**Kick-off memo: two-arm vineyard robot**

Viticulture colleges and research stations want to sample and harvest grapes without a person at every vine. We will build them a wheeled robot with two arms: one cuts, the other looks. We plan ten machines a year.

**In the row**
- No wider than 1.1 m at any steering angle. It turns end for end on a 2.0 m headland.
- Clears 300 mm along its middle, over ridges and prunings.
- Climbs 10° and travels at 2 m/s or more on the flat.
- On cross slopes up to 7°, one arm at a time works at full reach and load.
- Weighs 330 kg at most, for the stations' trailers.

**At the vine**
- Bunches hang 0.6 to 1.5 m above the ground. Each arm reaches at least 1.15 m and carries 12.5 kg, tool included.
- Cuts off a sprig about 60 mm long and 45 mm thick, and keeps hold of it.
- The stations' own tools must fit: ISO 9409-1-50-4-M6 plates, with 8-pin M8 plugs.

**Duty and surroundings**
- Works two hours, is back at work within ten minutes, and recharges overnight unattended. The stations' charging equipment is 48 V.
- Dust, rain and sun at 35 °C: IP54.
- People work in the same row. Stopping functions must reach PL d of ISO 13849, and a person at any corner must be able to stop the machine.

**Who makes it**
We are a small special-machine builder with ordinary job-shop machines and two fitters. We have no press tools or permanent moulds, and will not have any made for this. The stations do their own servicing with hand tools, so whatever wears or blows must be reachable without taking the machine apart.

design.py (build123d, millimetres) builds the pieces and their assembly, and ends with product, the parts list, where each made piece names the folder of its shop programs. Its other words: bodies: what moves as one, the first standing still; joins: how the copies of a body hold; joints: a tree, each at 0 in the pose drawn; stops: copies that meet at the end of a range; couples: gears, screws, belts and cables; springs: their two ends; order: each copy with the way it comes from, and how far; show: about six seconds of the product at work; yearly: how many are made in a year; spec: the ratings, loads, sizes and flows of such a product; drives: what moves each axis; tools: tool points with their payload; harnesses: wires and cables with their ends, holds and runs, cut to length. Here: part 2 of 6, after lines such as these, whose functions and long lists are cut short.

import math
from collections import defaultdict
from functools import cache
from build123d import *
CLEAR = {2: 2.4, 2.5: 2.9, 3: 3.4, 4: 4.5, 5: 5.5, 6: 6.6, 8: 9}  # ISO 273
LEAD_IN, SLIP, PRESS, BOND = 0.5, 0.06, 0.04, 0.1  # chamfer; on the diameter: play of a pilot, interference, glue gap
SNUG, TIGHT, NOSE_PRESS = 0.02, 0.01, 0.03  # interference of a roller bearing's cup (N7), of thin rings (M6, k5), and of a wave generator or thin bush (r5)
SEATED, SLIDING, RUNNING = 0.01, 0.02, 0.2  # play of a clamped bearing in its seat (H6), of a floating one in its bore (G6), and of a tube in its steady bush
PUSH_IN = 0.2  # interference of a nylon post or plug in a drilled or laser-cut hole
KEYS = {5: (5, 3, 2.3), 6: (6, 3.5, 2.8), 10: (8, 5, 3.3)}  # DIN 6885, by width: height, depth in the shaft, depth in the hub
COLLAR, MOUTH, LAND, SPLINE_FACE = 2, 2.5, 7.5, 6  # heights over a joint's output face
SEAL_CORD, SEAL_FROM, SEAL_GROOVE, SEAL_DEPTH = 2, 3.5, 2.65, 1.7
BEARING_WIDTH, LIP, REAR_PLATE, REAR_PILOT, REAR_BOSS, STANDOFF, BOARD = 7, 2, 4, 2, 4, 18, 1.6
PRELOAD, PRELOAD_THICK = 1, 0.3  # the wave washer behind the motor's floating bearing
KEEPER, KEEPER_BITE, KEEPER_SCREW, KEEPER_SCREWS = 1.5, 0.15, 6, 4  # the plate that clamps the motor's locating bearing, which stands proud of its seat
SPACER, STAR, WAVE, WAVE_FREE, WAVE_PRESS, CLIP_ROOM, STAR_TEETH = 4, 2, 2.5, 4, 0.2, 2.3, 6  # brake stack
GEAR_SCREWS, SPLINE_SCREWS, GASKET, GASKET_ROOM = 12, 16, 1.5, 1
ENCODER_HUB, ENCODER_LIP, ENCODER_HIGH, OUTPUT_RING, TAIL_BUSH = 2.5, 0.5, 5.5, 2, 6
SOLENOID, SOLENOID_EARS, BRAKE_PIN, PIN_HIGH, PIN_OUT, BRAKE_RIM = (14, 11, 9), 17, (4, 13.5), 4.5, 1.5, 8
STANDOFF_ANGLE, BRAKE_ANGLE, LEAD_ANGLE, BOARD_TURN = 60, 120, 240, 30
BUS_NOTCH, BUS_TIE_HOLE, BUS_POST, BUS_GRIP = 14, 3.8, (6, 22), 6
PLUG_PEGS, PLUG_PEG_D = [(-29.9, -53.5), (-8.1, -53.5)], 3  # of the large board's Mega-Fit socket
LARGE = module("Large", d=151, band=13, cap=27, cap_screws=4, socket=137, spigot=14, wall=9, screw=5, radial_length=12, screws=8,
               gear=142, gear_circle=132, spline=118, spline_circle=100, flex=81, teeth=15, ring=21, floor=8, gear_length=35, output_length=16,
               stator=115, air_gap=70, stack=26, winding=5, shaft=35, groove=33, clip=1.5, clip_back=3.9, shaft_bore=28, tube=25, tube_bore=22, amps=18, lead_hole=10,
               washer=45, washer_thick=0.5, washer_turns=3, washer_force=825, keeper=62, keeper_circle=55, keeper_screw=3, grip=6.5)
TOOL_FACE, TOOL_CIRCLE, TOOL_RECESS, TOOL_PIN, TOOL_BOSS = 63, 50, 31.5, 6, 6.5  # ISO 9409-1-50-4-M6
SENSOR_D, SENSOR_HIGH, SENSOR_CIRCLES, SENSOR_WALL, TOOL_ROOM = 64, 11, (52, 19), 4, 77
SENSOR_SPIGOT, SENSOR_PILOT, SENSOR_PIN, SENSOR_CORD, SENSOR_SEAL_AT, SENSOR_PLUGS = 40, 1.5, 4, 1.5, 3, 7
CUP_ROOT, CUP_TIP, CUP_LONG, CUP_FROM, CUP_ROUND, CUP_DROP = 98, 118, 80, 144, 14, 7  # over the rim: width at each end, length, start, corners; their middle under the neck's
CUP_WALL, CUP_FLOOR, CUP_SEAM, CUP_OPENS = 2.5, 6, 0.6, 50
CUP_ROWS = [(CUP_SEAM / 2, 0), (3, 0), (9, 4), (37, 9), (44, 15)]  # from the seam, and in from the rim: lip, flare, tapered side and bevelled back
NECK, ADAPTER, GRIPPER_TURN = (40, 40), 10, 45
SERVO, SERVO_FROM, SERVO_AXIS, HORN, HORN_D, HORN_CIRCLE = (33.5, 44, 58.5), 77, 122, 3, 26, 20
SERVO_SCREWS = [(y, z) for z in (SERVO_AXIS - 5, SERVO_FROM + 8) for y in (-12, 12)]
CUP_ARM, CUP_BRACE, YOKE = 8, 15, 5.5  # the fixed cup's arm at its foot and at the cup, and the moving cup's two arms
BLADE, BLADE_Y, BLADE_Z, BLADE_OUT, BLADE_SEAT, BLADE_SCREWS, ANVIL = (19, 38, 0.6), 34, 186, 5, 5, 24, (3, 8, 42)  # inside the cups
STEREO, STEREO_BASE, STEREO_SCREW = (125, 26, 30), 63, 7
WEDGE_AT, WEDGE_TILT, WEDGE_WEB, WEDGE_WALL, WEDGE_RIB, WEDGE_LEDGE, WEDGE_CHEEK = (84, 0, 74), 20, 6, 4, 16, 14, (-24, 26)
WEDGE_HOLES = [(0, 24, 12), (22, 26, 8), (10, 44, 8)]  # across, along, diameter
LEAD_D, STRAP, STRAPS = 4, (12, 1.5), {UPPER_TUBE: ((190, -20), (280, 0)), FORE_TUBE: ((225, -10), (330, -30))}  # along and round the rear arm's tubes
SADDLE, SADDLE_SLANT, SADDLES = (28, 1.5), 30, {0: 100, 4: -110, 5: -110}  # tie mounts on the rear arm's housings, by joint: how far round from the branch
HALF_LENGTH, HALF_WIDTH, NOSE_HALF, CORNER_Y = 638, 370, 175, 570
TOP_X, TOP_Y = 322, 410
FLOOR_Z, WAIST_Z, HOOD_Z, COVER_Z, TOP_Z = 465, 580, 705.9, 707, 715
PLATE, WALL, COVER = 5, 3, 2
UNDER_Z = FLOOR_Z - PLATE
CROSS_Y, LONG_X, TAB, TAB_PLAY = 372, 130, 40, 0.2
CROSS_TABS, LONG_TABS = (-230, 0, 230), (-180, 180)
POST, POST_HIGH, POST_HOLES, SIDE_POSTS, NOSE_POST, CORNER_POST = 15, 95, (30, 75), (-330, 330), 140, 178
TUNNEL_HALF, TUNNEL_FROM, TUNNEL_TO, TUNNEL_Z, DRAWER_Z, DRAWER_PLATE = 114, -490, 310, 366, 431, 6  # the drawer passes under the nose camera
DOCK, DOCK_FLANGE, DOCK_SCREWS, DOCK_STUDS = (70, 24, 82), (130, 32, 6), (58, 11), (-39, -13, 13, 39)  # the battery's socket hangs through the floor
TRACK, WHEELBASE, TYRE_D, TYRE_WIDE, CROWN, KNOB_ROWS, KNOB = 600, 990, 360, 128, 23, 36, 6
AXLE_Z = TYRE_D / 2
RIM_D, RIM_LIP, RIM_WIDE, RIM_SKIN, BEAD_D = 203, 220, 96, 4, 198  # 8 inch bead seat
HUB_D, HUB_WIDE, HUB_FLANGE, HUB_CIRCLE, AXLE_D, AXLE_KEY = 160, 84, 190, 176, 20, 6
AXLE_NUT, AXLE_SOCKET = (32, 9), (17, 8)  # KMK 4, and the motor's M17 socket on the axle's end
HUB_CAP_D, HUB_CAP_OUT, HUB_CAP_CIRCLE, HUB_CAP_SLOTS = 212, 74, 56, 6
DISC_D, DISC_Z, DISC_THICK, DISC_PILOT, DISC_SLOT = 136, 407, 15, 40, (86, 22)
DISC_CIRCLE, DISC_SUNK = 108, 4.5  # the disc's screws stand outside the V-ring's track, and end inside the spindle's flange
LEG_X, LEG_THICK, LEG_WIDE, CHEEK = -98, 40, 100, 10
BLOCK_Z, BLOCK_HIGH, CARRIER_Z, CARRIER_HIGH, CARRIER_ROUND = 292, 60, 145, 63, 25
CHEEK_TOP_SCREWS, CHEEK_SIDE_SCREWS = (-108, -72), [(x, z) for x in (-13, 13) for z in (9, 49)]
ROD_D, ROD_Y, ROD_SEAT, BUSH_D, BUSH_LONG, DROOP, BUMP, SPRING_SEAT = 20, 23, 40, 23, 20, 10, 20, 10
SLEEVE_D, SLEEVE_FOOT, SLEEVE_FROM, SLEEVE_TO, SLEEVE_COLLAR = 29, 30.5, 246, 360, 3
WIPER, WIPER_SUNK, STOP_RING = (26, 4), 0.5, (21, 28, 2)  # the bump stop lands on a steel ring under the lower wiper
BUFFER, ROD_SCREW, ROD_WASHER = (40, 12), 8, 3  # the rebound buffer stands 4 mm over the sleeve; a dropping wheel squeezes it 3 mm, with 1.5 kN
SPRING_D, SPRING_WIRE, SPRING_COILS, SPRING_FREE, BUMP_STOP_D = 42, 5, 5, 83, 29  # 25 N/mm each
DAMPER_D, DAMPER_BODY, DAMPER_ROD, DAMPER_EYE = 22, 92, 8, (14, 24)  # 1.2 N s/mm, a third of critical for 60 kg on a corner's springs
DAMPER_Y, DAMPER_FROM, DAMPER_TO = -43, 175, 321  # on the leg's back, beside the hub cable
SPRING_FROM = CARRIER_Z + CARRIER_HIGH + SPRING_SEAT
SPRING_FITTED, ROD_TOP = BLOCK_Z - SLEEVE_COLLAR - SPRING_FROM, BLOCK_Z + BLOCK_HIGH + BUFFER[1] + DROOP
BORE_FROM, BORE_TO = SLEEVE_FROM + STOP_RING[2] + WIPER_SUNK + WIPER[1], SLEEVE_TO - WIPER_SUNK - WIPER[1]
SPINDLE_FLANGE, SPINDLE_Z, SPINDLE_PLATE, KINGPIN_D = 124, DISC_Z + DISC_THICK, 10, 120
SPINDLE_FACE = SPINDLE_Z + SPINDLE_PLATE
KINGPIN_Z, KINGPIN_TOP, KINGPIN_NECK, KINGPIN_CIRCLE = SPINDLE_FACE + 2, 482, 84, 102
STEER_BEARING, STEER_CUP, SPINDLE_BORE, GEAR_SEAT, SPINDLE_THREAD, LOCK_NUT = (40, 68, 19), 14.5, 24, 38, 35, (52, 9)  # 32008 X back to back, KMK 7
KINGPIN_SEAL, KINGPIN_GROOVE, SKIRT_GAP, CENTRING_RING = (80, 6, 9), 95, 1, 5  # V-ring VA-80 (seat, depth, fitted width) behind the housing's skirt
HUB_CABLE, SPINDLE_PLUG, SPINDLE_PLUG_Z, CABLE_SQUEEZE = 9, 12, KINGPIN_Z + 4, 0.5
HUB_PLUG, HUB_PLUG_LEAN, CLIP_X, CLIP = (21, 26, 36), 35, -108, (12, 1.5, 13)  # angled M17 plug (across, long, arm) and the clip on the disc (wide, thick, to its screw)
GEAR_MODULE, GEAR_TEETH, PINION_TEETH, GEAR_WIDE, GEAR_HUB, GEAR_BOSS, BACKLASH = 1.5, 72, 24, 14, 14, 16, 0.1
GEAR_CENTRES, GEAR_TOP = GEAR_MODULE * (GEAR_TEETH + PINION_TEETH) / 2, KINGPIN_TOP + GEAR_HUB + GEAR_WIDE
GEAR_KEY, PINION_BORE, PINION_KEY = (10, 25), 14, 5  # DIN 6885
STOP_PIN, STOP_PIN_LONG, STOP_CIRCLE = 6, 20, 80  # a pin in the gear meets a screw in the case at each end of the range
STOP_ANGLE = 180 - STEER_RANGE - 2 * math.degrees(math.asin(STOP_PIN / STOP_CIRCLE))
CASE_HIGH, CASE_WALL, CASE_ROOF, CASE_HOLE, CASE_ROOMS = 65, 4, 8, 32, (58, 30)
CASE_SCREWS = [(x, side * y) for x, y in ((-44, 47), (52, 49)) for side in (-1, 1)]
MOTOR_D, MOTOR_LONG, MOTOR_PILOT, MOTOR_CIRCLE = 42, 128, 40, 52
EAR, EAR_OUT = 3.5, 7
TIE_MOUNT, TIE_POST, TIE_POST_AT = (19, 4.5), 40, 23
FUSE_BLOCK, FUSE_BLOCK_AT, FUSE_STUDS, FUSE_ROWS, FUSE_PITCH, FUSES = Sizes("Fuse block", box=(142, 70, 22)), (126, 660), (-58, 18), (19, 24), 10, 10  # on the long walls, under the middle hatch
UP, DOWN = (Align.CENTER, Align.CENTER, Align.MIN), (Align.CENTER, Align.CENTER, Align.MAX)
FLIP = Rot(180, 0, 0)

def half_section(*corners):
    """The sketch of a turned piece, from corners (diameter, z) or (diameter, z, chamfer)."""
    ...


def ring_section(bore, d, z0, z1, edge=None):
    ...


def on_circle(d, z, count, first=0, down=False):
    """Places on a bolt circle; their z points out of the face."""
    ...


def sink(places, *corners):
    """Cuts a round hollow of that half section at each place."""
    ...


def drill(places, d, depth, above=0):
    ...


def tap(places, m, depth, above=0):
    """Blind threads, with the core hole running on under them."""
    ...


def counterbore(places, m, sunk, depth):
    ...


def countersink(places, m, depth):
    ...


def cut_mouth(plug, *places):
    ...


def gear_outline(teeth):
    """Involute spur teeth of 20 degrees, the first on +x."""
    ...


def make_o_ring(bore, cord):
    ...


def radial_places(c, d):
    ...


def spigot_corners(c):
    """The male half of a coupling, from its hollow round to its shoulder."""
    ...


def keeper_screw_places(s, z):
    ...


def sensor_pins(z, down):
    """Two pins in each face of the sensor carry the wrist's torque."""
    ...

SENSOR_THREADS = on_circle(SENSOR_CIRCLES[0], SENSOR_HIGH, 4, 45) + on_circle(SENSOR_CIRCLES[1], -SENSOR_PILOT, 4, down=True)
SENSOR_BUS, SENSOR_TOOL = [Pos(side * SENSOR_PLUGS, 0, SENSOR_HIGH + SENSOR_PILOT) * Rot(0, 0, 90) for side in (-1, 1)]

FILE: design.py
SENSOR_GROOVE = SENSOR_D + 1 - 1.8 * SENSOR_CORD


@cache
def make_force_sensor():
    with BuildPart() as sensor:
        revolve(ring_section(0, SENSOR_D - SLIDING, -SENSOR_PILOT, SENSOR_HIGH, LEAD_IN))
        revolve(ring_section(0, SENSOR_SPIGOT - SLIDING, 0, SENSOR_HIGH + SENSOR_PILOT, 0.3))
        revolve(ring_section(SENSOR_GROOVE, SENSOR_D, SENSOR_SEAL_AT - 1, SENSOR_SEAL_AT + 1), mode=Mode.SUBTRACT)
        with Locations(*sensor_pins(SENSOR_HIGH, False), *sensor_pins(-SENSOR_PILOT, True)):
            Cylinder(SENSOR_PIN / 2, SENSOR_WALL, align=UP)
        drill(SENSOR_THREADS, 4, 8)
        cut_mouth("Micro-Fit 2x2", SENSOR_BUS)
        cut_mouth("JST PH 5", SENSOR_TOOL)
    return sensor.part


@cache
def make_tool_socket():
    """M8, eight pins, IEC 61076-2-104."""
    with BuildPart() as socket:
        revolve(half_section((0, -8), (8, -8), (8, 0), (11, 0), (11, 2.5), (8, 2.5), (8, 9), (0, 9)))
    return socket.part


# ================================================================ arm: inside a joint
@cache
def make_output_flange(s):
    land, groove, floor = s.gear - 0.4, s.gear - 2 * SEAL_DEPTH, SPLINE_FACE - s.floor
    with BuildPart() as flange:
        revolve(half_section(*spigot_corners(s), (s.d - 1, 0), (s.d - 1, COLLAR), (land, COLLAR), (land, SEAL_FROM), (groove, SEAL_FROM), (groove, SEAL_FROM + SEAL_GROOVE),
                             (land, SEAL_FROM + SEAL_GROOVE), (land, LAND, 0.4), (s.spline + SLIP, LAND, 0.4), (s.spline + SLIP, SPLINE_FACE),
                             (s.tube + 0.5, SPLINE_FACE, 0.3), (s.tube + 0.5, floor, 0.3), (s.hollow, floor)))
        drill(on_circle(s.spline_circle, SPLINE_FACE, SPLINE_SCREWS), CLEAR[s.screw], s.floor)
        drill(radial_places(s, s.socket), s.screw, s.wall + 0.5)
    return flange.part


@cache
def make_cable_tube(s):
    floor, top, seat = SPLINE_FACE - s.floor, s.encoder + ENCODER_HIGH, s.tube + 0.5 - SLIP
    with BuildPart() as tube:
        revolve(half_section((s.tube_bore, floor - 2, 0.8), (s.tube + 4, floor - 2, 0.3), (s.tube + 4, floor), (seat, floor), (seat, SPLINE_FACE - 0.5),
                             (s.tube - RUNNING, SPLINE_FACE + 0.5), (s.tube - RUNNING, top - OUTPUT_RING), (s.tail - SLIP, top - OUTPUT_RING), (s.tail - SLIP, top, 0.3), (s.tube_bore, top, LEAD_IN)))
    return tube.part


def make_joint_seal(s):
    return make_o_ring(s.gear - 2 * SEAL_DEPTH, SEAL_CORD)


@cache
def make_roller_ring(s):
    """Outer ring of the gear's crossed-roller bearing."""
    with BuildPart() as ring:
        revolve(ring_section(s.spline + 0.1, s.gear, s.ring_from, s.brim, 0.3))
        drill(on_circle(s.gear_circle, s.brim, GEAR_SCREWS, 180 / GEAR_SCREWS), CLEAR[s.screw], s.ring)
    return ring.part


@cache
def make_flexspline(s):
    cup = s.flex - 1.2
    with BuildPart() as hat:
        revolve(half_section((cup, SPLINE_FACE + 1), (s.flex, SPLINE_FACE + 1), (s.flex, s.brim), (s.gear, s.brim), (s.gear, s.bulkhead, LEAD_IN), (s.spline, s.bulkhead),
                             (s.spline, s.brim + 0.6), (cup, s.brim + 0.6)))
        drill(on_circle(s.gear_circle, s.bulkhead, GEAR_SCREWS, 180 / GEAR_SCREWS), CLEAR[s.screw], 3)
    return hat.part


@cache
def make_circular_spline(s):
    """With the inner ring of the crossed-roller bearing."""
    with BuildPart() as spline:
        revolve(half_section((s.flex + 0.2, SPLINE_FACE), (s.spline, SPLINE_FACE, LEAD_IN), (s.spline, s.brim - 1), (s.flex + 6, s.brim - 1), (s.flex + 6, s.teeth_to), (s.flex + 0.2, s.teeth_to)))
        drill(on_circle(s.spline_circle, SPLINE_FACE, SPLINE_SCREWS, down=True), s.screw, 10)
    return spline.part


@cache
def make_wave_generator(s):
    low, high, cam = SPLINE_FACE + 2, s.teeth_to, s.flex - 1.4
    with BuildPart() as generator:
        revolve(half_section((s.nose, low), (cam, low, 0.3), (cam, high, 0.3), (cam - 8, high), (cam - 8, high - 3), (s.nose + 6, high - 3), (s.nose + 6, high), (s.nose, high, 0.3)))
    return generator.part


@cache
def make_motor_shaft(s):
    nose, seat, tip, shoulder, top = s.nose + NOSE_PRESS, s.shaft + TIGHT, s.shaft - SLIP, s.teeth_to + 0.5, s.encoder + ENCODER_HUB
    with BuildPart() as shaft:
        revolve(half_section((s.shaft_bore, SPLINE_FACE + 2), (nose, SPLINE_FACE + 2, 0.3), (nose, shoulder), (seat, shoulder), (seat, s.lip), (s.rotor_seat, s.lip),
                             (s.rotor_seat, s.motor_floor + 2), (s.rotor_seat + 4, s.motor_floor + 2), (s.rotor_seat + 4, s.core_from), (s.rotor_seat, s.core_from),
                             (s.rotor_seat, s.rear_bearing, 0.3), (seat, s.rear_bearing), (seat, s.clip_at), (tip, s.clip_at), (tip, top, 0.3), (s.shaft_bore, top)))
        revolve(ring_section(s.groove, s.shaft + 1, s.clip_at - 0.1, s.clip_at + s.clip), mode=Mode.SUBTRACT)
    return shaft.part


@cache
def make_keeper(s):
    """It clamps the locating bearing's outer ring against the housing's lip, for the wave generator's thrust in both ways."""
    with BuildPart() as keeper:
        with BuildSketch():
            Circle(s.keeper / 2)
            Circle(s.bearing / 2 - 1.5, mode=Mode.SUBTRACT)
        extrude(amount=KEEPER)
        drill(keeper_screw_places(s, 0), CLEAR[s.keeper_screw], KEEPER)
    return keeper.part


@cache
def make_shaft_spacer(s):
    """It is pressed on, and the wave generator behind it; the two shut the bearing's inner ring in against the shaft's shoulder."""
    with BuildPart() as spacer:
        revolve(ring_section(s.shaft - SNUG, s.shaft + 3.6, s.teeth_to, s.front_bearing, 0.3))
    return spacer.part


@cache
def make_stator(s):
    coil, bore = s.stator - 6, s.air_gap + 0.5
    with BuildPart() as stator:
        revolve(ring_section(bore, s.stator, 0, s.stack))
        revolve(ring_section(bore + 2, coil, -s.winding, s.stack + s.winding, 1))
    return stator.part


@cache
def make_rotor(s):
    with BuildPart() as rotor:
        revolve(half_section((s.rotor_seat + SLIP, 0, LEAD_IN), (s.air_gap - 0.5, 0), (s.air_gap - 0.5, s.stack), (s.rotor_seat + SLIP, s.stack)))
    return rotor.part


def solenoid_place(s):
    return on_circle(2 * s.solenoid_radius, s.rear + REAR_PLATE, 1, BRAKE_ANGLE)[0]


def solenoid_ears(place, z=0):
    return [place * Pos(-3, side * SOLENOID_EARS / 2, z) for side in (-1, 1)]


PIN_MOUTH = Pos(-SOLENOID[0] / 2, 0, PIN_HIGH) * Rot(0, -90, 0)


@cache
def make_rear_flange(s):
    """Its bearing floats in the bore. The rim round the brake's star guides the pin, takes its side load, and keeps the star's paste in."""
    top, sole, lip, pilot = s.rear + REAR_PLATE, s.rear - REAR_PILOT, s.rear_bearing + BEARING_WIDTH + PRELOAD, s.stator + BOND - SLIP
    rim, room = s.star + 4.6, s.star + 0.6
    with BuildPart() as flange:
        revolve(half_section((s.bearing + SLIDING, s.rear_bearing, LEAD_IN), (s.bearing + 4, s.rear_bearing, 0.3), (s.bearing + 4, sole), (pilot, sole, LEAD_IN), (pilot, s.rear), (s.board_d, s.rear),
                             (s.board_d, top, 0.3), (rim, top), (rim, top + BRAKE_RIM, 0.3), (room, top + BRAKE_RIM, 0.3), (room, lip + LIP),
                             (s.bearing - 3, lip + LIP), (s.bearing - 3, lip), (s.bearing + SLIDING, lip)))
        drill([solenoid_place(s) * PIN_MOUTH * FLIP], BRAKE_PIN[0] + 0.1, 3)
        drill(on_circle(s.post_circle, top, 3, STANDOFF_ANGLE), CLEAR[3], REAR_PLATE)
        drill(on_circle(2 * s.lead_radius, top, 1, LEAD_ANGLE), s.lead_hole, REAR_PLATE + REAR_PILOT)
        drill(solenoid_ears(solenoid_place(s)), 2.5, REAR_PLATE + REAR_PILOT)
    return flange.part


@cache
def make_brake_star(s):
    """Phosphated and run in MoS2 paste (friction 0.10 to 0.13), it slips at 330 to 430, 160 to 205 and 37 to 48 Nm at the joints, by size:
    over the loaded arm's weight and within the gears' peaks. Each is tested for that before its encoder goes on."""
    with BuildPart() as star:
        with BuildSketch():
            Circle(s.star / 2 - 4)
            with PolarLocations(s.star / 2 - 4.2, STAR_TEETH, 180 / STAR_TEETH):
                RectangleRounded(8, 5, 1)
            Circle(s.shaft / 2 + 0.15, mode=Mode.SUBTRACT)
        extrude(amount=STAR)
    return star.part


@cache
def make_brake_shim(s):
    """It is pressed on against the bearing's inner ring; the star slips on its wide face."""
    bore = s.shaft - SNUG
    with BuildPart() as shim:
        revolve(half_section((bore, 0, 0.3), (s.shaft + 3.6, 0), (s.shaft + 3.6, PRELOAD + 0.5), (s.shaft + 8, PRELOAD + 0.5), (s.shaft + 8, SPACER), (bore, SPACER)))
    return shim.part


@cache
def make_wave(pressed, seated, fitted, thick):
    """A wave spring between two diameters, the first drawn into what it presses. Its waves and turns are drawn as one cone"""
    high = fitted + WAVE_PRESS
    with BuildPart() as washer:
        revolve(half_section((seated, high), (seated, high - thick), (pressed, 0), (pressed, thick)))
    return washer.part


def make_wave_washer(s):
    return make_wave(s.washer, s.shaft + 0.4, WAVE, s.washer_thick)


def make_preload_washer(s):
    return make_wave(s.bearing - 6, s.bearing - 0.2, PRELOAD, PRELOAD_THICK)


@cache
def make_circlip(s):
    with BuildPart() as clip:
        revolve(ring_section(s.groove, s.groove + 2 * s.clip_back, 0, s.clip), revolution_arc=335)
    return clip.part


@cache
def make_solenoid():
    with BuildPart() as solenoid:
        Box(*SOLENOID, align=UP)
        with BuildSketch(Pos(-3, 0, 0)):
            SlotCenterToCenter(SOLENOID_EARS, 6, rotation=90)
        extrude(amount=1.5)
        drill(solenoid_ears(Location(), 1.5), CLEAR[2.5], 1.5)
        drill([PIN_MOUTH], BRAKE_PIN[0] + 0.1, BRAKE_PIN[1] - PIN_OUT)
    return solenoid.part


@cache
def make_motor_encoder(s):
    with BuildPart() as ring:
        revolve(half_section((s.shaft, 0, 0.3), (s.motor_ring, 0), (s.motor_ring, ENCODER_HIGH), (s.motor_ring - 8, ENCODER_HIGH), (s.motor_ring - 8, ENCODER_HUB + ENCODER_LIP),
                             (s.shaft - 2, ENCODER_HUB + ENCODER_LIP), (s.shaft - 2, ENCODER_HUB), (s.shaft, ENCODER_HUB)))
    return ring.part


@cache
def make_drive_board(s, pegs=True):
    with BuildPart() as board:
        with BuildSketch():
            Circle(s.board_d / 2)
            Circle(s.tube / 2, mode=Mode.SUBTRACT)
            for angle, radius, wide in ((0, s.board_d / 2 - 1, BUS_NOTCH), (BRAKE_ANGLE, s.solenoid_radius + 5, 5), (LEAD_ANGLE, s.lead_radius, s.lead_hole)):
                with PolarLocations(radius + 20, 1, angle + BOARD_TURN):
                    SlotCenterToCenter(40, wide, mode=Mode.SUBTRACT)
            with PolarLocations(s.post_circle / 2, 3, STANDOFF_ANGLE + BOARD_TURN):
                Circle(1.6, mode=Mode.SUBTRACT)
            with Locations(Rot(0, 0, BOARD_TURN) * Pos(s.bus_post, 0)):  # for the post that the bus is tied to
                Circle(BUS_TIE_HOLE / 2, mode=Mode.SUBTRACT)
            if pegs and s is LARGE:
                with Locations(*PLUG_PEGS):
                    Circle(PLUG_PEG_D / 2, mode=Mode.SUBTRACT)
        extrude(amount=BOARD)
    return board.part


@cache
def make_bus_grommet(s):
    """In the drive board's middle hole it grips the bus, so that the joint's twist ends here, and leads it clear into the turning tube."""
    with BuildPart() as grommet:
        revolve(half_section((s.grip, -1.5, LEAD_IN), (s.tube + 1.6, -1.5, LEAD_IN), (s.tube + 1.6, 0), (s.tube + 0.2, 0), (s.tube + 0.2, BOARD), (s.tube + 1.6, BOARD),
                             (s.tube + 1.6, BUS_GRIP - 1.5, 1), (s.grip, BUS_GRIP - 1.5, LEAD_IN)))
    return grommet.part


def make_bus_post():
    (d, high), stem = BUS_POST, BUS_TIE_HOLE + PUSH_IN
    with BuildPart() as post:
        revolve(half_section((0, -BOARD - 1), (stem, -BOARD - 1, LEAD_IN), (stem, 0), (d, 0), (d, high - 1), (d + 1, high - 1), (d + 1, high), (0, high)))
    return post.part


# ================================================================ tools
def add_adapter(turn=0):
    """Mates with ISO 9409-1-50-4-M6."""
    revolve(half_section((0, -4), (TOOL_RECESS - 0.3, -4, 0.8), (TOOL_RECESS - 0.3, 0), (TOOL_FACE, 0), (TOOL_FACE, ADAPTER, 1), (0, ADAPTER)))
    drill(on_circle(TOOL_CIRCLE, ADAPTER, 4, 45 - turn), CLEAR[6], ADAPTER)
    drill(on_circle(TOOL_CIRCLE, 0, 1, -turn, down=True), TOOL_PIN + 0.3, 7)


def servo_screw_places(out):
    return [Pos(-out, y, z) * Rot(0, -90, 0) for y, z in SERVO_SCREWS]


JAW_AXIS = Pos(0, 0, SERVO_AXIS) * Rot(-90, 0, 0)


def horn_screw_places(out=0):
    """On the horn and on the idler opposite, about the jaw's axis."""
    return [place for side in (1, -1) for place in on_circle(HORN_CIRCLE, side * (SERVO[1] / 2 + HORN + out), 4, 45, down=side < 0)]


@cache
def make_gripper_neck():
    """The servo stands in a fork, and is screwed to the fixed cup's arm through one of its cheeks."""
    with BuildPart() as neck:
        add_adapter(GRIPPER_TURN)
        with BuildSketch(Pos(0, 0, ADAPTER)):
            RectangleRounded(*NECK, 2)
        extrude(amount=SERVO_AXIS + 3 - ADAPTER)
        with Locations((-SERVO[0] / 2, 0, SERVO_FROM)):
            Box(SERVO[0] + 0.3, NECK[1], SERVO[2], align=(Align.MIN, Align.CENTER, Align.MIN), mode=Mode.SUBTRACT)
        drill(on_circle(TOOL_CIRCLE, CUP_FROM, 4), 11, CUP_FROM - ADAPTER)
        drill([Pos(0, 0, SERVO_FROM)], 20, SERVO_FROM + 4)
        drill(servo_screw_places(NECK[0] / 2), CLEAR[2.5], 7)
    return neck.part


BLADE_PLACE, ANVIL_PLACE = Pos(BLADE[0] / 2, BLADE_Y, BLADE_Z) * Rot(90, 0, 0), Pos(-ANVIL[0] / 2, BLADE_Y - 1, BLADE_Z)


def blade_screw_places(z):
    return [Pos(2, side * BLADE_SCREWS / 2, z) for side in (-1, 1)]


@cache
def make_blade():
    """Its edge shuts on the anvil, 3 mm and more from that one's sides; at the servo's 3 A limit it presses with 85 to 155 N."""
    wide, long, thick = BLADE
    with BuildPart() as blade:
        with BuildSketch(Plane.XZ):
            Polygon((-wide / 2, 0), (wide / 2, 0), (wide / 2, thick), (2 - wide / 2, thick), align=None)
        extrude(amount=long / 2, both=True)
        drill(blade_screw_places(thick), CLEAR[3], thick)
    return blade.part


@cache
def make_anvil():
    """It is bedded in epoxy with the jaw shut, so that the whole edge meets it"""
    with BuildPart() as anvil:
        Box(*ANVIL)
    return anvil.part


def cup_outline(x, inset, root):
    """The cups' section at x, so far inside the rim along the sides and the tip, and at the root."""
    ends = [(CUP_ROOT / 2 + (CUP_TIP - CUP_ROOT) / 2 * along / CUP_LONG - inset, CUP_FROM + along) for along in (root, CUP_LONG - inset)]
    with BuildSketch(Plane.YZ.offset(x)) as outline:
        Polygon(*[(side * y - CUP_DROP, z) for side in (1, -1) for y, z in ends[::side]], align=None)
        fillet(outline.vertices(), CUP_ROUND - inset / 2)
    return outline.sketch


@cache
def cup_body(side):
    with BuildPart() as body:
        loft([cup_outline(side * x, inset, inset) for x, inset in CUP_ROWS], ruled=True)
    return body.part


@cache
def cup_room(side):
    _, (lip, _), *rows, (back, bevel) = CUP_ROWS
    with BuildPart() as room:
        steps = [(0, 0), (lip - 1, 0), *[(x - 1, inset) for x, inset in rows], (back - CUP_WALL, bevel - 1)]
        loft([cup_outline(side * x, inset + CUP_WALL, inset + CUP_FLOOR) for x, inset in steps], ruled=True)
    return room.part


def cup_ledge(side, x0, x1, y, long):
    """A pad inside a cup's upper wall, down to y."""
    with BuildPart() as ledge:
        with Locations((side * (x0 + x1) / 2, y, BLADE_Z)):
            Box(x1 - x0, CUP_TIP, long, align=(Align.CENTER, Align.MIN, Align.CENTER))
    return ledge.part


CUP_ARM_TOP = CUP_FROM + CUP_ROWS[-2][1] + 2


@cache
def make_fixed_cup():
    cheek = -NECK[0] / 2
    with BuildPart() as cup:
        add(cup_body(-1))
        with BuildSketch(Plane.XZ):
            Polygon((cheek, SERVO_FROM), (cheek, CUP_ARM_TOP), (cheek - CUP_BRACE, CUP_ARM_TOP), (cheek - CUP_ARM, SERVO_FROM), align=None)
        extrude(amount=NECK[1] / 2 - 2, both=True)
        add(cup_room(-1) - cup_ledge(-1, -1, 3 * ANVIL[0], BLADE_Y - ANVIL[1] + 1, ANVIL[2] + 4), mode=Mode.SUBTRACT)  # the anvil's ledge stays
        counterbore(servo_screw_places(CUP_BRACE - cheek), 2.5, CUP_BRACE - CUP_ARM, CUP_BRACE)
        with Locations(ANVIL_PLACE):
            Box(ANVIL[0] + BOND, ANVIL[1] + 0.5, ANVIL[2] + 0.5, mode=Mode.SUBTRACT)
    return cup.part


@cache
def make_moving_cup():
    heads = [BLADE_PLACE * place * FLIP for place in blade_screw_places(-BLADE_SEAT)]
    with BuildPart() as cup:
        add(cup_body(1))
        for side in (-1, 1):
            with BuildSketch(Plane.XZ.offset(side * (SERVO[1] / 2 + HORN))):
                Polygon((-10, SERVO_AXIS + 8), (12, SERVO_AXIS - 7), (26, CUP_ARM_TOP), (2, CUP_ARM_TOP), (2, CUP_FROM + 1), align=None)
                with Locations((0, SERVO_AXIS)):
                    Circle(HORN_D / 2 + 2)
            extrude(amount=side * YOKE)
        add(cup_room(1) - cup_ledge(1, BLADE_OUT, BLADE_OUT + BLADE[0], BLADE_Y - 2, ANVIL[2]), mode=Mode.SUBTRACT)  # the blade's seat stays
        drill([JAW_AXIS * place for place in horn_screw_places(YOKE)], CLEAR[2.5], YOKE)
        with Locations(BLADE_PLACE):  # leaves a shoulder for the blade's back
            Box(BLADE[0], ANVIL[2], 2, align=UP, mode=Mode.SUBTRACT)
        add(cup_ledge(1, 0, BLADE_OUT, BLADE_Y, BLADE[1]), mode=Mode.SUBTRACT)  # the rim stands back, so that only the edge meets the stalk
        drill(heads, 8, 0, above=CUP_ROUND)
        countersink(heads, 3, BLADE_SEAT)
    return cup.part


@cache
def make_servo_case():
    with BuildPart() as case:
        with Locations((0, 0, SERVO_FROM)):
            Box(*SERVO, align=UP)
        chamfer(case.edges().filter_by(Axis.Y), 1.5)
        drill(servo_screw_places(SERVO[0] / 2), 2.5, 6)
        drill([JAW_AXIS * Pos(0, 0, SERVO[1] / 2)], 8.1, SERVO[1])
    return case.part


@cache
def make_servo_horn():
    """Horn and idler, each in its own bearing, are drawn as one spool"""
    half = SERVO[1] / 2
    with BuildPart() as horn:
        Cylinder(HORN_D / 2, 2 * (half + HORN))
        revolve(ring_section(8, HORN_D, -half - 0.1, half + 0.1), mode=Mode.SUBTRACT)
        drill(horn_screw_places(), 2.5, HORN)
    return horn.part


WEDGE_SEAT = Pos(WEDGE_AT) * Rot(0, WEDGE_TILT, 0)


def stereo_screw(out=0):
    return Pos(0, -STEREO[1] / 2 - out, STEREO_SCREW) * Rot(90, 0, 0)


def wedge_outline(inset):
    """From the adapter out to the back of the camera's cradle."""
    half, root = STEREO[0] / 2, TOOL_FACE / 2 - 6
    spots = [(WEDGE_SEAT * Pos(x, 0, z)).position for x, z in ((half + WEDGE_WALL, WEDGE_CHEEK[0] + 2), (half + WEDGE_WALL, -1), (-half, -1))]
    with BuildSketch(Plane.XZ) as outline:
        Polygon((-root, ADAPTER - WEDGE_WALL), (root, ADAPTER - WEDGE_WALL), *[(spot.X, spot.Z) for spot in spots], align=None)
        if inset:
            offset(amount=-inset, kind=Kind.INTERSECTION)
            fillet(outline.vertices(), 3)
    return outline.sketch


@cache
def make_camera_wedge():
    """A ribbed web holds the camera beside the tool's axis, on a ledge and against a back wall, with a cheek that fends off leaves."""
    long, wide, _ = STEREO
    with BuildPart() as wedge:
        extrude(wedge_outline(0), WEDGE_RIB / 2, both=True)
        for side in (-1, 1):
            extrude(Pos(0, side * WEDGE_WEB / 2, 0) * wedge_outline(WEDGE_WALL), WEDGE_RIB, dir=(0, side, 0), mode=Mode.SUBTRACT)
        add_adapter()
        with Locations(WEDGE_SEAT * Pos(-long / 2, -wide / 2 - WEDGE_WALL, -WEDGE_WALL)):
            for across, high in ((wide + WEDGE_WALL, WEDGE_WALL), (WEDGE_WALL, WEDGE_WALL + WEDGE_LEDGE)):
                Box(long + 1, across, high, align=Align.MIN)
        with BuildSketch(WEDGE_SEAT * Plane.YZ.offset(long / 2 + 1).location * Pos(-WEDGE_WALL / 2, sum(WEDGE_CHEEK) / 2)):
            RectangleRounded(wide + WEDGE_WALL, WEDGE_CHEEK[1] - WEDGE_CHEEK[0], 6)
        extrude(amount=WEDGE_WALL)
        drill([WEDGE_SEAT * stereo_screw(WEDGE_WALL)], CLEAR[6], WEDGE_WALL)
        for x, z, d in WEDGE_HOLES:
            drill([Pos(x, -WEDGE_WEB / 2, z) * Rot(90, 0, 0)], d, WEDGE_WEB)
    return wedge.part


def strap_eye(tube):
    return Pos((tube.d + LEAD_D) / 2 + STRAP[1], 0, 0)


@cache
def make_strap(tube):
    """Once round the tube and once round the camera's lead."""
    wide, thick = STRAP
    with BuildPart() as strap:
        with BuildSketch():
            Circle(tube.d / 2 + thick)
            with Locations(strap_eye(tube)):
                Circle(LEAD_D / 2 + thick)
                Circle(LEAD_D / 2, mode=Mode.SUBTRACT)
            Circle(tube.d / 2 - 0.1, mode=Mode.SUBTRACT)
        extrude(amount=wide / 2, both=True)
    return strap.part


@cache
def make_saddle(s):
    """A tie mount with a pliable pad, as it lies on a joint's barrel, whose axis runs along y."""
    wide, thick = SADDLE
    with BuildPart() as saddle:
        with BuildSketch(Plane.XZ):
            with Locations((0, -s.d / 2)):
                Circle(s.d / 2 + thick)
                Circle(s.d / 2, mode=Mode.SUBTRACT)
        extrude(amount=wide, both=True)
        with BuildSketch():
            RectangleRounded(wide, wide, 5, rotation=SADDLE_SLANT)
        extrude(amount=wide / 2, both=True, mode=Mode.INTERSECT)
        with Locations(Rot(0, 0, SADDLE_SLANT)):
            Box(9, 9, TIE_MOUNT[1], align=UP)
            for turn in (0, 90):
                with Locations(Pos(0, 0, thick + 0.1) * Rot(0, 0, turn)):
                    Box(4.5, 9, 1.6, align=UP, mode=Mode.SUBTRACT)
    return saddle.part


STEREO_PORT = Pos(-STEREO[0] / 2, 0, STEREO[2] / 2) * Rot(0, -90, 0)


@cache
def make_stereo_camera():
    with BuildPart() as camera:
        with BuildSketch():
            RectangleRounded(*STEREO[:2], 9)
        extrude(amount=STEREO[2])
        fillet(camera.faces().sort_by(Axis.Z)[-1].edges(), 3)
        drill([Pos(side * STEREO_BASE / 2, 0, STEREO[2]) for side in (-1, 1)], 16, 2)
        drill([stereo_screw()], 6, 8)
        cut_mouth("USB-C", STEREO_PORT)
    return camera.part


# ================================================================ corner: steering, leg and wheel
@cache
def make_kingpin_housing():
    """Its skirt runs close over the spindle's flange, and shields the V-ring in the groove behind it"""
    seat, wide, sole, roof = STEER_BEARING[1] - SNUG, STEER_BEARING[2], SPINDLE_FACE + SKIRT_GAP, SPINDLE_FACE + KINGPIN_SEAL[2]
    with BuildPart() as housing:
        revolve(half_section((seat, sole, LEAD_IN), (KINGPIN_D, sole, LEAD_IN), (KINGPIN_D, UNDER_Z, LEAD_IN), (KINGPIN_NECK, UNDER_Z),
                             (KINGPIN_NECK, KINGPIN_TOP, 1), (seat, KINGPIN_TOP, LEAD_IN), (seat, KINGPIN_TOP - wide), (seat - 8, KINGPIN_TOP - wide), (seat - 8, KINGPIN_Z + wide), (seat, KINGPIN_Z + wide)))
        revolve(ring_section(KINGPIN_SEAL[0], KINGPIN_GROOVE, sole, roof), mode=Mode.SUBTRACT)
        tap(on_circle(KINGPIN_CIRCLE, UNDER_Z, 4, 45), 6, 14)
    return housing.part

@cache
def make_kingpin_seal():
    """Stretched onto the housing from 72 mm; its lip, 2 mm longer when free, follows the spindle's flange by 1.2 mm each way"""
    bore, deep, wide = KINGPIN_SEAL
    with BuildPart() as seal:
        revolve(half_section((bore - 0.4, wide), (bore + 8, wide), (bore + 2 * deep, 3), (bore + 4, 3), (bore + 2 * deep + 1, 0.4), (bore + 2 * deep, -0.2), (bore - 0.4, 2.4)))
    return seal.part


@cache
def make_centring_ring():
    """It centres the gear case on the kingpin's neck, and so sets the gears' distance"""
    with BuildPart() as ring:
        revolve(ring_section(KINGPIN_NECK + SLIP, 2 * CASE_ROOMS[0] - SLIP, 0, CENTRING_RING, LEAD_IN))
        drill(on_circle(KINGPIN_CIRCLE, CENTRING_RING, 4, 45), CLEAR[6], CENTRING_RING)
    return ring.part


KEY_PLACE = Pos(GEAR_SEAT / 2 - KEYS[GEAR_KEY[0]][1], 0, (KINGPIN_TOP + GEAR_TOP) / 2 - 1.5) * Rot(0, 90, 0)


@cache
def make_spindle():
    seat, hub, plate, top = STEER_BEARING[0] + TIGHT, GEAR_SEAT - SLIP, SPINDLE_FACE, GEAR_TOP + LOCK_NUT[1] + 1
    with BuildPart() as spindle:
        revolve(half_section((SPINDLE_BORE, SPINDLE_Z - 3, 2), (DISC_PILOT - SLIP, SPINDLE_Z - 3, LEAD_IN), (DISC_PILOT - SLIP, SPINDLE_Z), (SPINDLE_FLANGE, SPINDLE_Z, LEAD_IN),
                             (SPINDLE_FLANGE, plate, LEAD_IN), (47, plate), (47, KINGPIN_Z), (seat, KINGPIN_Z), (seat, KINGPIN_TOP - 1, LEAD_IN), (hub, KINGPIN_TOP - 1),
                             (hub, GEAR_TOP - 2.5, LEAD_IN), (SPINDLE_THREAD - 2.4, GEAR_TOP - 2.5), (SPINDLE_THREAD - 2.4, GEAR_TOP + 0.5), (SPINDLE_THREAD, GEAR_TOP + 0.5),
                             (SPINDLE_THREAD, top, 1), (SPINDLE_BORE, top, 1)))
        drill(on_circle(DISC_CIRCLE, plate, 4, 45), 8, SPINDLE_PLATE)
        with BuildSketch(KEY_PLACE):
            SlotOverall(GEAR_KEY[1], GEAR_KEY[0])
        extrude(amount=GEAR_KEY[0], mode=Mode.SUBTRACT)
    return spindle.part


@cache
def make_gear_key():
    with BuildPart() as key:
        with BuildSketch():
            SlotOverall(GEAR_KEY[1], GEAR_KEY[0])
        extrude(amount=KEYS[GEAR_KEY[0]][0])
    return key.part


def keyway_reach(bore, key):
    return bore / 2 + KEYS[key][2]


@cache
def make_spur_gear(teeth, bore, key):
    high = GEAR_HUB + GEAR_WIDE
    with BuildPart() as gear:
        extrude(Pos(0, 0, GEAR_HUB) * gear_outline(teeth), GEAR_WIDE, dir=(0, 0, 1))
        Cylinder((bore + GEAR_BOSS) / 2, GEAR_HUB, align=UP)
        revolve(half_section((0, 0), (bore + 1, 0), (bore, LEAD_IN), (bore, high - LEAD_IN), (bore + 1, high), (0, high)), mode=Mode.SUBTRACT)
        Box(keyway_reach(bore, key), key + 0.03, high, align=(Align.MIN, Align.CENTER, Align.MIN), mode=Mode.SUBTRACT)
    return gear.part


@cache
def make_steering_gear():
    """Each corner uses the pin hole that lies away from the pinion when its wheel runs straight"""
    with BuildPart() as gear:
        add(make_spur_gear(GEAR_TEETH, GEAR_SEAT, GEAR_KEY[0]))
        drill(on_circle(STOP_CIRCLE, GEAR_HUB + GEAR_WIDE, 2, 90), STOP_PIN - SNUG, GEAR_WIDE)
    return gear.part


def stop_screw_places(z):
    return [Rot(0, 0, side * STOP_ANGLE) * Pos(STOP_CIRCLE / 2, 0, z) for side in (-1, 1)]


def case_outline(wall):
    """Round the gear and the pinion, which lies on +x."""
    big, small = [room + wall for room in CASE_ROOMS]
    cos = (big - small) / GEAR_CENTRES
    sin = math.sqrt(1 - cos**2)
    with BuildSketch() as outline:
        with BuildLine():
            ThreePointArc((big * cos, big * sin), (-big, 0), (big * cos, -big * sin))
            ThreePointArc((GEAR_CENTRES + small * cos, -small * sin), (GEAR_CENTRES + small, 0), (GEAR_CENTRES + small * cos, small * sin))
            for side in (-1, 1):
                Line((big * cos, side * big * sin), (GEAR_CENTRES + small * cos, side * small * sin))
        make_face()
        if wall:
            with Locations(*CASE_SCREWS):
                Circle(7)
            fillet([v for v in outline.vertices() if any(abs(math.dist((v.X, v.Y), spot) - 7) < 0.01 for spot in CASE_SCREWS)], 10)
    return outline.sketch


@cache
def make_gear_case():
    motor = Pos(GEAR_CENTRES, 0, 0)
    with BuildPart() as case:
        extrude(case_outline(CASE_WALL), CASE_HIGH)
        extrude(case_outline(0), CASE_HIGH - CASE_ROOF, mode=Mode.SUBTRACT)
        drill([Pos(0, 0, CASE_HIGH)], CASE_HOLE, CASE_ROOF)
        drill([motor * Pos(0, 0, CASE_HIGH)], MOTOR_PILOT + SLIDING, CASE_ROOF)
        drill([motor * place for place in on_circle(MOTOR_CIRCLE, CASE_HIGH, 4, 45)] + on_circle(2 * TIE_POST_AT, CASE_HIGH, 2, 90), 4, CASE_ROOF)
        drill([Pos(x, y, CASE_HIGH) for x, y in CASE_SCREWS], CLEAR[5], CASE_HIGH)
        drill(stop_screw_places(CASE_HIGH), STOP_PIN, CASE_ROOF)
    return case.part


@cache
def make_steering_motor():
    with BuildPart() as motor:
        with BuildSketch():
            RectangleRounded(MOTOR_D + 4, MOTOR_D + 4, 4)
        extrude(amount=6)
        revolve(half_section((0, -3), (MOTOR_PILOT, -3, LEAD_IN), (MOTOR_PILOT, 0), (MOTOR_D, 0), (MOTOR_D, 48), (MOTOR_D - 3, 48), (MOTOR_D - 3, 52), (MOTOR_D, 52), (MOTOR_D, MOTOR_LONG, 2), (0, MOTOR_LONG)))
        drill(on_circle(MOTOR_CIRCLE, 6, 4, 45), CLEAR[4], 6)
        drill([Pos(0, 0, -3) * FLIP], 17.1, 25)
    return motor.part


@cache
def make_steering_shaft():
    shoulder = GEAR_TOP - FLOOR_Z - CASE_HIGH
    end = shoulder - GEAR_HUB - GEAR_WIDE + 0.5
    with BuildPart() as shaft:
        revolve(half_section((0, end), (PINION_BORE - 0.02, end, LEAD_IN), (PINION_BORE - 0.02, shoulder), (17, shoulder), (17, 21.9), (0, 21.9)))
        with Locations((PINION_BORE / 2 - 0.5, 0, end + 2)):
            Box(PINION_KEY, PINION_KEY, 22, align=UP)
        drill([Pos(0, 0, end) * FLIP], 5, 12)
    return shaft.part


LEG_BACK, LEG_FRONT, CHEEK_Y = LEG_X - LEG_THICK / 2, LEG_X + LEG_THICK / 2, (LEG_WIDE + CHEEK) / 2


def disc_outline():
    with BuildSketch() as outline:
        Circle(DISC_D / 2)
        with Locations((LEG_BACK / 2, 0)):
            RectangleRounded(-LEG_BACK, LEG_WIDE + 2 * CHEEK + 4, 3)
        fillet([v for v in outline.vertices() if abs(math.hypot(v.X, v.Y) - DISC_D / 2) < 0.01 and v.X < 0], 20)
    return outline.sketch


@cache
def make_steering_disc():
    with BuildPart() as disc:
        extrude(disc_outline(), DISC_THICK)
        with BuildSketch():  # pilot and the hub cable's way
            Circle(DISC_PILOT / 2)
            with Locations((-DISC_SLOT[0] / 2, 0)):
                SlotCenterToCenter(*DISC_SLOT)
        extrude(amount=DISC_THICK, mode=Mode.SUBTRACT)
        counterbore(on_circle(DISC_CIRCLE, 0, 4, 45, down=True), 8, DISC_SUNK, DISC_THICK)
        drill([Pos(CLIP_X, CLIP[2], DISC_THICK)], 5, DISC_THICK)
        counterbore([Pos(x, side * CHEEK_Y, DISC_THICK) for x in CHEEK_TOP_SCREWS for side in (-1, 1)], 6, 6, DISC_THICK)
    return disc.part


@cache
def make_cheek():
    """Drawn flat, its top edge on y = 0; the sketch is in heights over the ground."""
    with BuildPart() as cheek:
        with BuildSketch(Pos(0, -DISC_Z, -CHEEK / 2)) as outline:
            Polygon((LEG_BACK, BLOCK_Z), (LEG_FRONT, BLOCK_Z), (LEG_FRONT, BLOCK_Z + 40), (-48, DISC_Z - 28), (-40, DISC_Z), (LEG_BACK, DISC_Z), align=None)
            Polygon((LEG_BACK + 11, BLOCK_Z + 57), (LEG_FRONT - 3, BLOCK_Z + 57), (-61, DISC_Z - 27), (LEG_BACK + 11, DISC_Z - 27), align=None, mode=Mode.SUBTRACT)
            fillet(outline.vertices().filter_by(lambda v: v.Y < DISC_Z - 1), 4)
        extrude(amount=CHEEK)
        drill([Pos(LEG_X + x, BLOCK_Z + z - DISC_Z, CHEEK / 2) for x, z in CHEEK_SIDE_SCREWS], CLEAR[6], CHEEK)
        tap([Pos(x, 0, 0) * Rot(-90, 0, 0) for x in CHEEK_TOP_SCREWS], 6, 16)
    return cheek.part


def damper_seat(z):
    """On the back of the guide block or the carrier: its z points out of that face, and its x up."""
    return Pos(-LEG_THICK / 2, DAMPER_Y, z) * Rot(0, -90, 0)


@cache
def make_damper(rod):
    """Body or rod, about its eye's seat; the screw clamps the eye's sleeve, which is bedded in rubber"""
    (eye, wide), reach = DAMPER_EYE, DAMPER_TO - DAMPER_FROM - DAMPER_BODY / 2
    section = (half_section((0, 0), (12, 0), (12, 18, 1), (DAMPER_ROD, 18), (DAMPER_ROD, reach), (0, reach)) if rod else
               half_section((0, 0), (12, 0), (12, -9), (DAMPER_D, -12), (DAMPER_D, -DAMPER_BODY, 1.5), (DAMPER_ROD + SLIP, -DAMPER_BODY), (DAMPER_ROD + SLIP, -20), (0, -20)))
    with BuildPart() as damper:
        Cylinder(eye / 2, wide, align=UP, rotation=(0, 0, 90))
        add(Pos(0, 0, wide / 2 + 1) * Rot(0, 90, 0) * Solid.revolve(section, 360, Axis.Z))
        drill([Pos(0, 0, wide)], 6.2, wide)
    return damper.part


@cache
def make_guide_block():
    with BuildPart() as block:
        Box(LEG_THICK, LEG_WIDE, BLOCK_HIGH, align=UP)
        sink([Pos(0, side * ROD_Y, 0) for side in (-1, 1)], (0, 0), (SLEEVE_D + 1, 0), (SLEEVE_D, LEAD_IN), (SLEEVE_D, BLOCK_HIGH - LEAD_IN), (SLEEVE_D + 1, BLOCK_HIGH), (0, BLOCK_HIGH))
        tap([Pos(x, side * LEG_WIDE / 2, z) * Rot(-90 * side, 0, 0) for x, z in CHEEK_SIDE_SCREWS for side in (-1, 1)], 6, 12)
        tap([damper_seat(DAMPER_TO - BLOCK_Z)], 6, 13)
    return block.part


@cache
def make_guide_sleeve():
    """A bush and a wiper at each end; the spring bears on its collar. Drawn in heights over the ground"""
    wiper, (_, ring, thick), collar, top = WIPER[0], STOP_RING, BLOCK_Z - SLEEVE_COLLAR, BLOCK_Z + BLOCK_HIGH
    with BuildPart() as sleeve:
        revolve(half_section((ring, SLEEVE_FROM, 0.3), (SLEEVE_FOOT, SLEEVE_FROM, 0.3), (SLEEVE_FOOT, collar, LEAD_IN), (SPRING_D, collar), (SPRING_D, BLOCK_Z), (SLEEVE_D + PRESS, BLOCK_Z),
                             (SLEEVE_D + PRESS, top - 1), (SLEEVE_D - RUNNING, top), (SLEEVE_D - RUNNING, SLEEVE_TO, 0.3), (wiper, SLEEVE_TO), (wiper, BORE_TO),
                             (BUSH_D, BORE_TO, LEAD_IN), (BUSH_D, BORE_FROM, LEAD_IN), (wiper, BORE_FROM), (wiper, SLEEVE_FROM + thick), (ring, SLEEVE_FROM + thick)))
    return sleeve.part


@cache
def make_stop_ring():
    bore, d, thick = STOP_RING
    with BuildPart() as ring:
        revolve(ring_section(bore, d + PRESS, 0, thick, 0.2))
    return ring.part


ROD_BORE = ROD_D - SLIP - PRESS


@cache
def make_wheel_carrier():
    axle = Pos(LEG_THICK / 2, 0, AXLE_Z - CARRIER_Z) * Rot(0, 90, 0)
    with BuildPart() as carrier:
        Box(LEG_THICK, LEG_WIDE, CARRIER_HIGH, align=UP)
        fillet(carrier.edges().filter_by(Axis.X).group_by(Axis.Z)[0], CARRIER_ROUND)
        sink([axle], (0, 0), (AXLE_D + 1, 0), (AXLE_D, -LEAD_IN), (AXLE_D, -LEG_THICK), (0, -LEG_THICK))
        with Locations((0, 0, AXLE_Z - CARRIER_Z)):
            Box(LEG_THICK, AXLE_KEY + 0.03, keyway_reach(AXLE_D, AXLE_KEY), align=UP, mode=Mode.SUBTRACT)
        sink([Pos(0, side * ROD_Y, CARRIER_HIGH) for side in (-1, 1)], (0, 0), (ROD_BORE + 1, 0), (ROD_BORE, -LEAD_IN), (ROD_BORE, -ROD_SEAT), (0, -ROD_SEAT - 0.3 * ROD_BORE))
        tap([damper_seat(DAMPER_FROM - CARRIER_Z)], 6, 13)
    return carrier.part


ROD_LONG = ROD_TOP - CARRIER_Z - CARRIER_HIGH


@cache
def make_guide_rod():
    with BuildPart() as rod:
        revolve(ring_section(0, ROD_D - SLIP, -ROD_SEAT, ROD_LONG, LEAD_IN))
        tap([Pos(0, 0, ROD_LONG)], ROD_SCREW, 16)
    return rod.part


@cache
def make_spring_seat():
    with BuildPart() as seat:
        revolve(ring_section(ROD_D + 0.2, SPRING_D + 2, 0, SPRING_SEAT, 1))
    return seat.part


@cache
def make_spring():
    with BuildPart() as spring:
        revolve(ring_section(SPRING_D - 2 * SPRING_WIRE, SPRING_D, 0, SPRING_FITTED))
    return spring.part


@cache
def make_bump_stop():
    with BuildPart() as stop:
        revolve(ring_section(ROD_D - 0.5, BUMP_STOP_D, 0, SLEEVE_FROM - SPRING_FROM - BUMP))
    return stop.part


@cache
def make_rebound_buffer():
    with BuildPart() as buffer:
        revolve(ring_section(SLEEVE_D - 1, BUFFER[0], 0, BUFFER[1]))
    return buffer.part


AXLE_END = LEG_BACK - AXLE_NUT[1] - 2


@cache
def make_hub_axle():
    """With the hub motor's stator; z runs outward along the axle"""
    with BuildPart() as axle:
        revolve(half_section((0, AXLE_END), (AXLE_D, AXLE_END, 1), (AXLE_D, LEG_BACK + 2), (AXLE_D - 0.04, LEG_BACK + 2), (AXLE_D - 0.04, LEG_FRONT), (30, LEG_FRONT), (30, -24), (HUB_D - 24, -24),
                             (HUB_D - 24, 20), (30, 20), (30, 32), (0, 32)))
        with Locations((0.5 - AXLE_D / 2, 0, LEG_X)):
            Box(AXLE_KEY, AXLE_KEY, LEG_THICK - 8)
        revolve(ring_section(0, AXLE_SOCKET[0], AXLE_END - AXLE_SOCKET[1], AXLE_END))
    return axle.part


HUB_PLUG_ELBOW = Pos(0, 0, HUB_PLUG[1] - 9) * Rot(0, 90, 0)


@cache
def make_hub_plug():
    """It screws onto the axle's socket, and its gland leads the cable up along the leg"""
    d, long, arm = HUB_PLUG
    with BuildPart() as plug:
        revolve(ring_section(0, d, 0, long, 1))
        add(HUB_PLUG_ELBOW * Solid.revolve(half_section((0, 0), (14, 0), (14, arm - 12), (17, arm - 12), (17, arm, 2), (0, arm)), 360, Axis.Z))
        drill([FLIP], *AXLE_SOCKET)
    return plug.part


CLIP_EYE = Pos(0, 0, HUB_CABLE / 2 + CLIP[1])


@cache
def make_cable_clip():
    """The cable runs along x"""
    wide, thick, reach = CLIP
    with BuildPart() as clip:
        with BuildSketch(Plane.YZ):
            Rectangle(reach + wide / 2, thick, align=(Align.MIN, Align.MIN))
            with Locations((0, CLIP_EYE.position.Z)):
                Circle(HUB_CABLE / 2 + thick)
                Circle((HUB_CABLE - CABLE_SQUEEZE) / 2, mode=Mode.SUBTRACT)
        extrude(amount=wide / 2, both=True)
        drill([Pos(0, reach, thick)], CLEAR[5], thick)
    return clip.part


@cache
def make_hub_shell():
    half = HUB_WIDE / 2
    with BuildPart() as shell:
        revolve(half_section((30.1, -half), (HUB_D, -half, 4), (HUB_D, -RIM_SKIN - 12), (HUB_FLANGE, -RIM_SKIN - 12), (HUB_FLANGE, -RIM_SKIN), (HUB_D, -RIM_SKIN), (HUB_D, half, 4),
                             (0, half), (0, 32.1), (30.1, 32.1), (30.1, 21), (HUB_D - 22, 21), (HUB_D - 22, -24.1), (30.1, -24.1)))
        drill(on_circle(HUB_CIRCLE, -RIM_SKIN, 6), 6, 12)
        drill(on_circle(HUB_CAP_CIRCLE, half, 3, 30), 4, 9)
    return shell.part


@cache
def make_rim_half():
    """Two of these, back to back, take the foam-filled tyre between them."""
    half, bore = RIM_WIDE / 2, RIM_D - 2 * RIM_SKIN
    with BuildPart() as rim:
        revolve(half_section((RIM_D, 0, 3), (RIM_D, half), (RIM_LIP, half), (RIM_LIP, half + RIM_SKIN, 1),
                             (bore, half + RIM_SKIN, 1), (bore, RIM_SKIN), (HUB_D + 0.2, RIM_SKIN), (HUB_D + 0.2, 0, LEAD_IN)))
        drill(on_circle(HUB_CIRCLE, RIM_SKIN, 6), CLEAR[6], RIM_SKIN)
    return rim.part


def tyre_section(inset):
    r, half = TYRE_D / 2 - inset, TYRE_WIDE / 2 - inset / 3
    with BuildSketch(Plane.XZ) as section:
        with BuildLine():
            Polyline((RIM_LIP / 2 + 1, -RIM_WIDE / 2), (BEAD_D / 2, -RIM_WIDE / 2), (BEAD_D / 2, RIM_WIDE / 2), (RIM_LIP / 2 + 1, RIM_WIDE / 2))
            for side in (-1, 1):
                ThreePointArc((RIM_LIP / 2 + 1, side * RIM_WIDE / 2), (TYRE_D / 2 - 44, side * half), (r - CROWN, side * (half - 8)))
            ThreePointArc((r - CROWN, half - 8), (r, 0), (r - CROWN, 8 - half))
        make_face()
    return section.sketch


@cache
def make_tyre():
    pitch = 360 / KNOB_ROWS
    with BuildPart() as row:
        revolve(tyre_section(0), revolution_arc=0.64 * pitch)
        Cylinder(TYRE_D / 2 - 36, TYRE_WIDE + 2, mode=Mode.SUBTRACT)
        with Locations(*[(0, 0, z) for z in (-31, 0, 31)]):
            Box(2 * TYRE_D, 2 * TYRE_D, 9, mode=Mode.SUBTRACT)
        revolve(tyre_section(KNOB + 3), mode=Mode.SUBTRACT)
    with BuildPart() as tyre:
        revolve(tyre_section(KNOB))
        with PolarLocations(0, KNOB_ROWS, -0.32 * pitch):
            add(row.part)
    return tyre.part


@cache
def make_hub_cap():
    foot, lip, dish = HUB_WIDE / 2, RIM_WIDE / 2 + RIM_SKIN + 0.5, HUB_CAP_OUT - 8
    with BuildPart() as cap:
        revolve(half_section((0, HUB_CAP_OUT), (34, HUB_CAP_OUT), (42, dish), (HUB_CAP_D - 40, dish + 3), (HUB_CAP_D - 26, HUB_CAP_OUT), (HUB_CAP_D, HUB_CAP_OUT, 2), (HUB_CAP_D, lip),
                             (HUB_CAP_D - 6, lip), (HUB_CAP_D - 6, HUB_CAP_OUT - 3), (HUB_CAP_D - 24, HUB_CAP_OUT - 3), (HUB_CAP_D - 38, dish), (38, dish - 3), (30, HUB_CAP_OUT - 3), (0, HUB_CAP_OUT - 3)))
        with Locations(*on_circle(HUB_CAP_CIRCLE, foot, 3, 30)):
            Cylinder(6.5, dish - foot - 1, align=UP)
        counterbore(on_circle(HUB_CAP_CIRCLE, HUB_CAP_OUT, 3, 30), 4, HUB_CAP_OUT - foot - 4, HUB_CAP_OUT - foot)
        with BuildSketch(Plane.XY.offset(lip)) as slots:
            with PolarLocations(64, HUB_CAP_SLOTS, 30):
                Polygon((-19, -2.5), (19, -7), (19, 7), (-19, 2.5), align=None)
            fillet(slots.vertices(), 2)
        extrude(amount=HUB_CAP_OUT, mode=Mode.SUBTRACT)
    return cap.part


# ================================================================ frame and covers; the end pieces are drawn at the rear, the side pieces on the right
def nose(side, z):
    return Vector(side * NOSE_HALF, HALF_LENGTH, z)


def corner(side, z):
    return Vector(side * HALF_WIDTH, CORNER_Y, z)


def eave(side):
    return Vector(side * TOP_X, TOP_Y, COVER_Z)


def on_facet(start, end, third, along, up):
    """A place on a cover's outside, along its lower edge and up from it: z outward, y up."""
    x = (end - start).normalized()
    y = (third - start - x * (third - start).dot(x)).normalized()
    z = x.cross(y) * math.copysign(1, x.cross(y).dot(start - Vector(0, 0, FLOOR_Z)))
    return Plane(start + x * along + y * up + z * COVER, y.cross(z), z).location


def on_nose(across, up):
    return on_facet(nose(1, FLOOR_Z), nose(-1, FLOOR_Z), nose(1, WAIST_Z), NOSE_HALF + across, up)


def on_slope(across, up):
    return on_facet(nose(1, WAIST_Z), nose(-1, WAIST_Z), eave(1), NOSE_HALF + across, up)


def on_corner(side, along, up):
    return on_facet(nose(side, FLOOR_Z), corner(side, FLOOR_Z), nose(side, WAIST_Z), along, up)


def on_hip(side, along, up):
    return on_facet(nose(side, WAIST_Z), corner(side, WAIST_Z), eave(side), along, up)


def on_side(y, up):
    return on_facet(Vector(HALF_WIDTH, 0, FLOOR_Z), corner(1, FLOOR_Z), corner(1, WAIST_Z), y, up)


def on_flank(y, up):
    return on_facet(Vector(HALF_WIDTH, 0, WAIST_Z), corner(1, WAIST_Z), eave(1), y, up)


ENDS = {"front": Rot(0, 0, 180), "rear": Location()}
SIDES = {"left": Rot(0, 0, 180), "right": Location()}
CORNERS = {f"{end} {side}": (x, y) for end, y in (("front", -1), ("rear", 1)) for side, x in (("left", -1), ("right", 1))}
INSIDE = Pos(0, 0, -COVER) * FLIP
END_POSTS = [on_corner(-1, CORNER_POST, 0), on_corner(1, CORNER_POST, 0), on_nose(-NOSE_POST, 0), on_nose(NOSE_POST, 0)]
TUNNEL_POST_X = TUNNEL_HALF + COVER + POST / 2
DRAWER_POSTS = [Pos(side * TUNNEL_POST_X, TUNNEL_FROM, DRAWER_Z) * Rot(90, 0, 180) for side in (-1, 1)]
TUNNEL_POSTS = [Pos(side * TUNNEL_POST_X, TUNNEL_TO, DRAWER_Z) * Rot(-90, 0, 0) for side in (-1, 1)]


def post_holes(foot, z=0, holes=POST_HOLES):
    return [foot * Pos(0, up, z) for up in holes]


def steering_axis(x, y):
    """On the ground, with +x toward the pinion."""
    return Pos(x * TRACK / 2, y * WHEELBASE / 2, 0) * Rot(0, 0, -90 * y)


def unit_places(unit):
    return [Pos(x, y, FLOOR_Z) * Rot(0, 0, 180 * (y < -CROSS_Y)) for x, y in unit.at]


def ear_places(unit, z=EAR):
    wide, long, _ = unit.box
    return [Pos(x, side * (long / 2 + EAR_OUT), z) for side in (-1, 1) for x in ((-60, 60) if wide > 150 else (0,))]


def fuse_block_place(side):
    """Its z points into the bay, and its studs lie to the rear."""
    return Plane((side * (LONG_X - WALL / 2), *FUSE_BLOCK_AT), (0, -1, 0), (-side, 0, 0)).location


def dock_screw_places(z):
    return [Pos(side * DOCK_SCREWS[0], side * DOCK_SCREWS[1], z) for side in (-1, 1)]


def tab_slots():
    with BuildSketch() as slots:
        with Locations(*[(x, side * CROSS_Y) for x in CROSS_TABS for side in (-1, 1)]):
            Rectangle(TAB + 2 * TAB_PLAY, WALL + 3 * TAB_PLAY)
        with Locations(*[(side * LONG_X, y) for y in LONG_TABS for side in (-1, 1)]):
            Rectangle(WALL + 3 * TAB_PLAY, TAB + 2 * TAB_PLAY)
    return slots.sketch
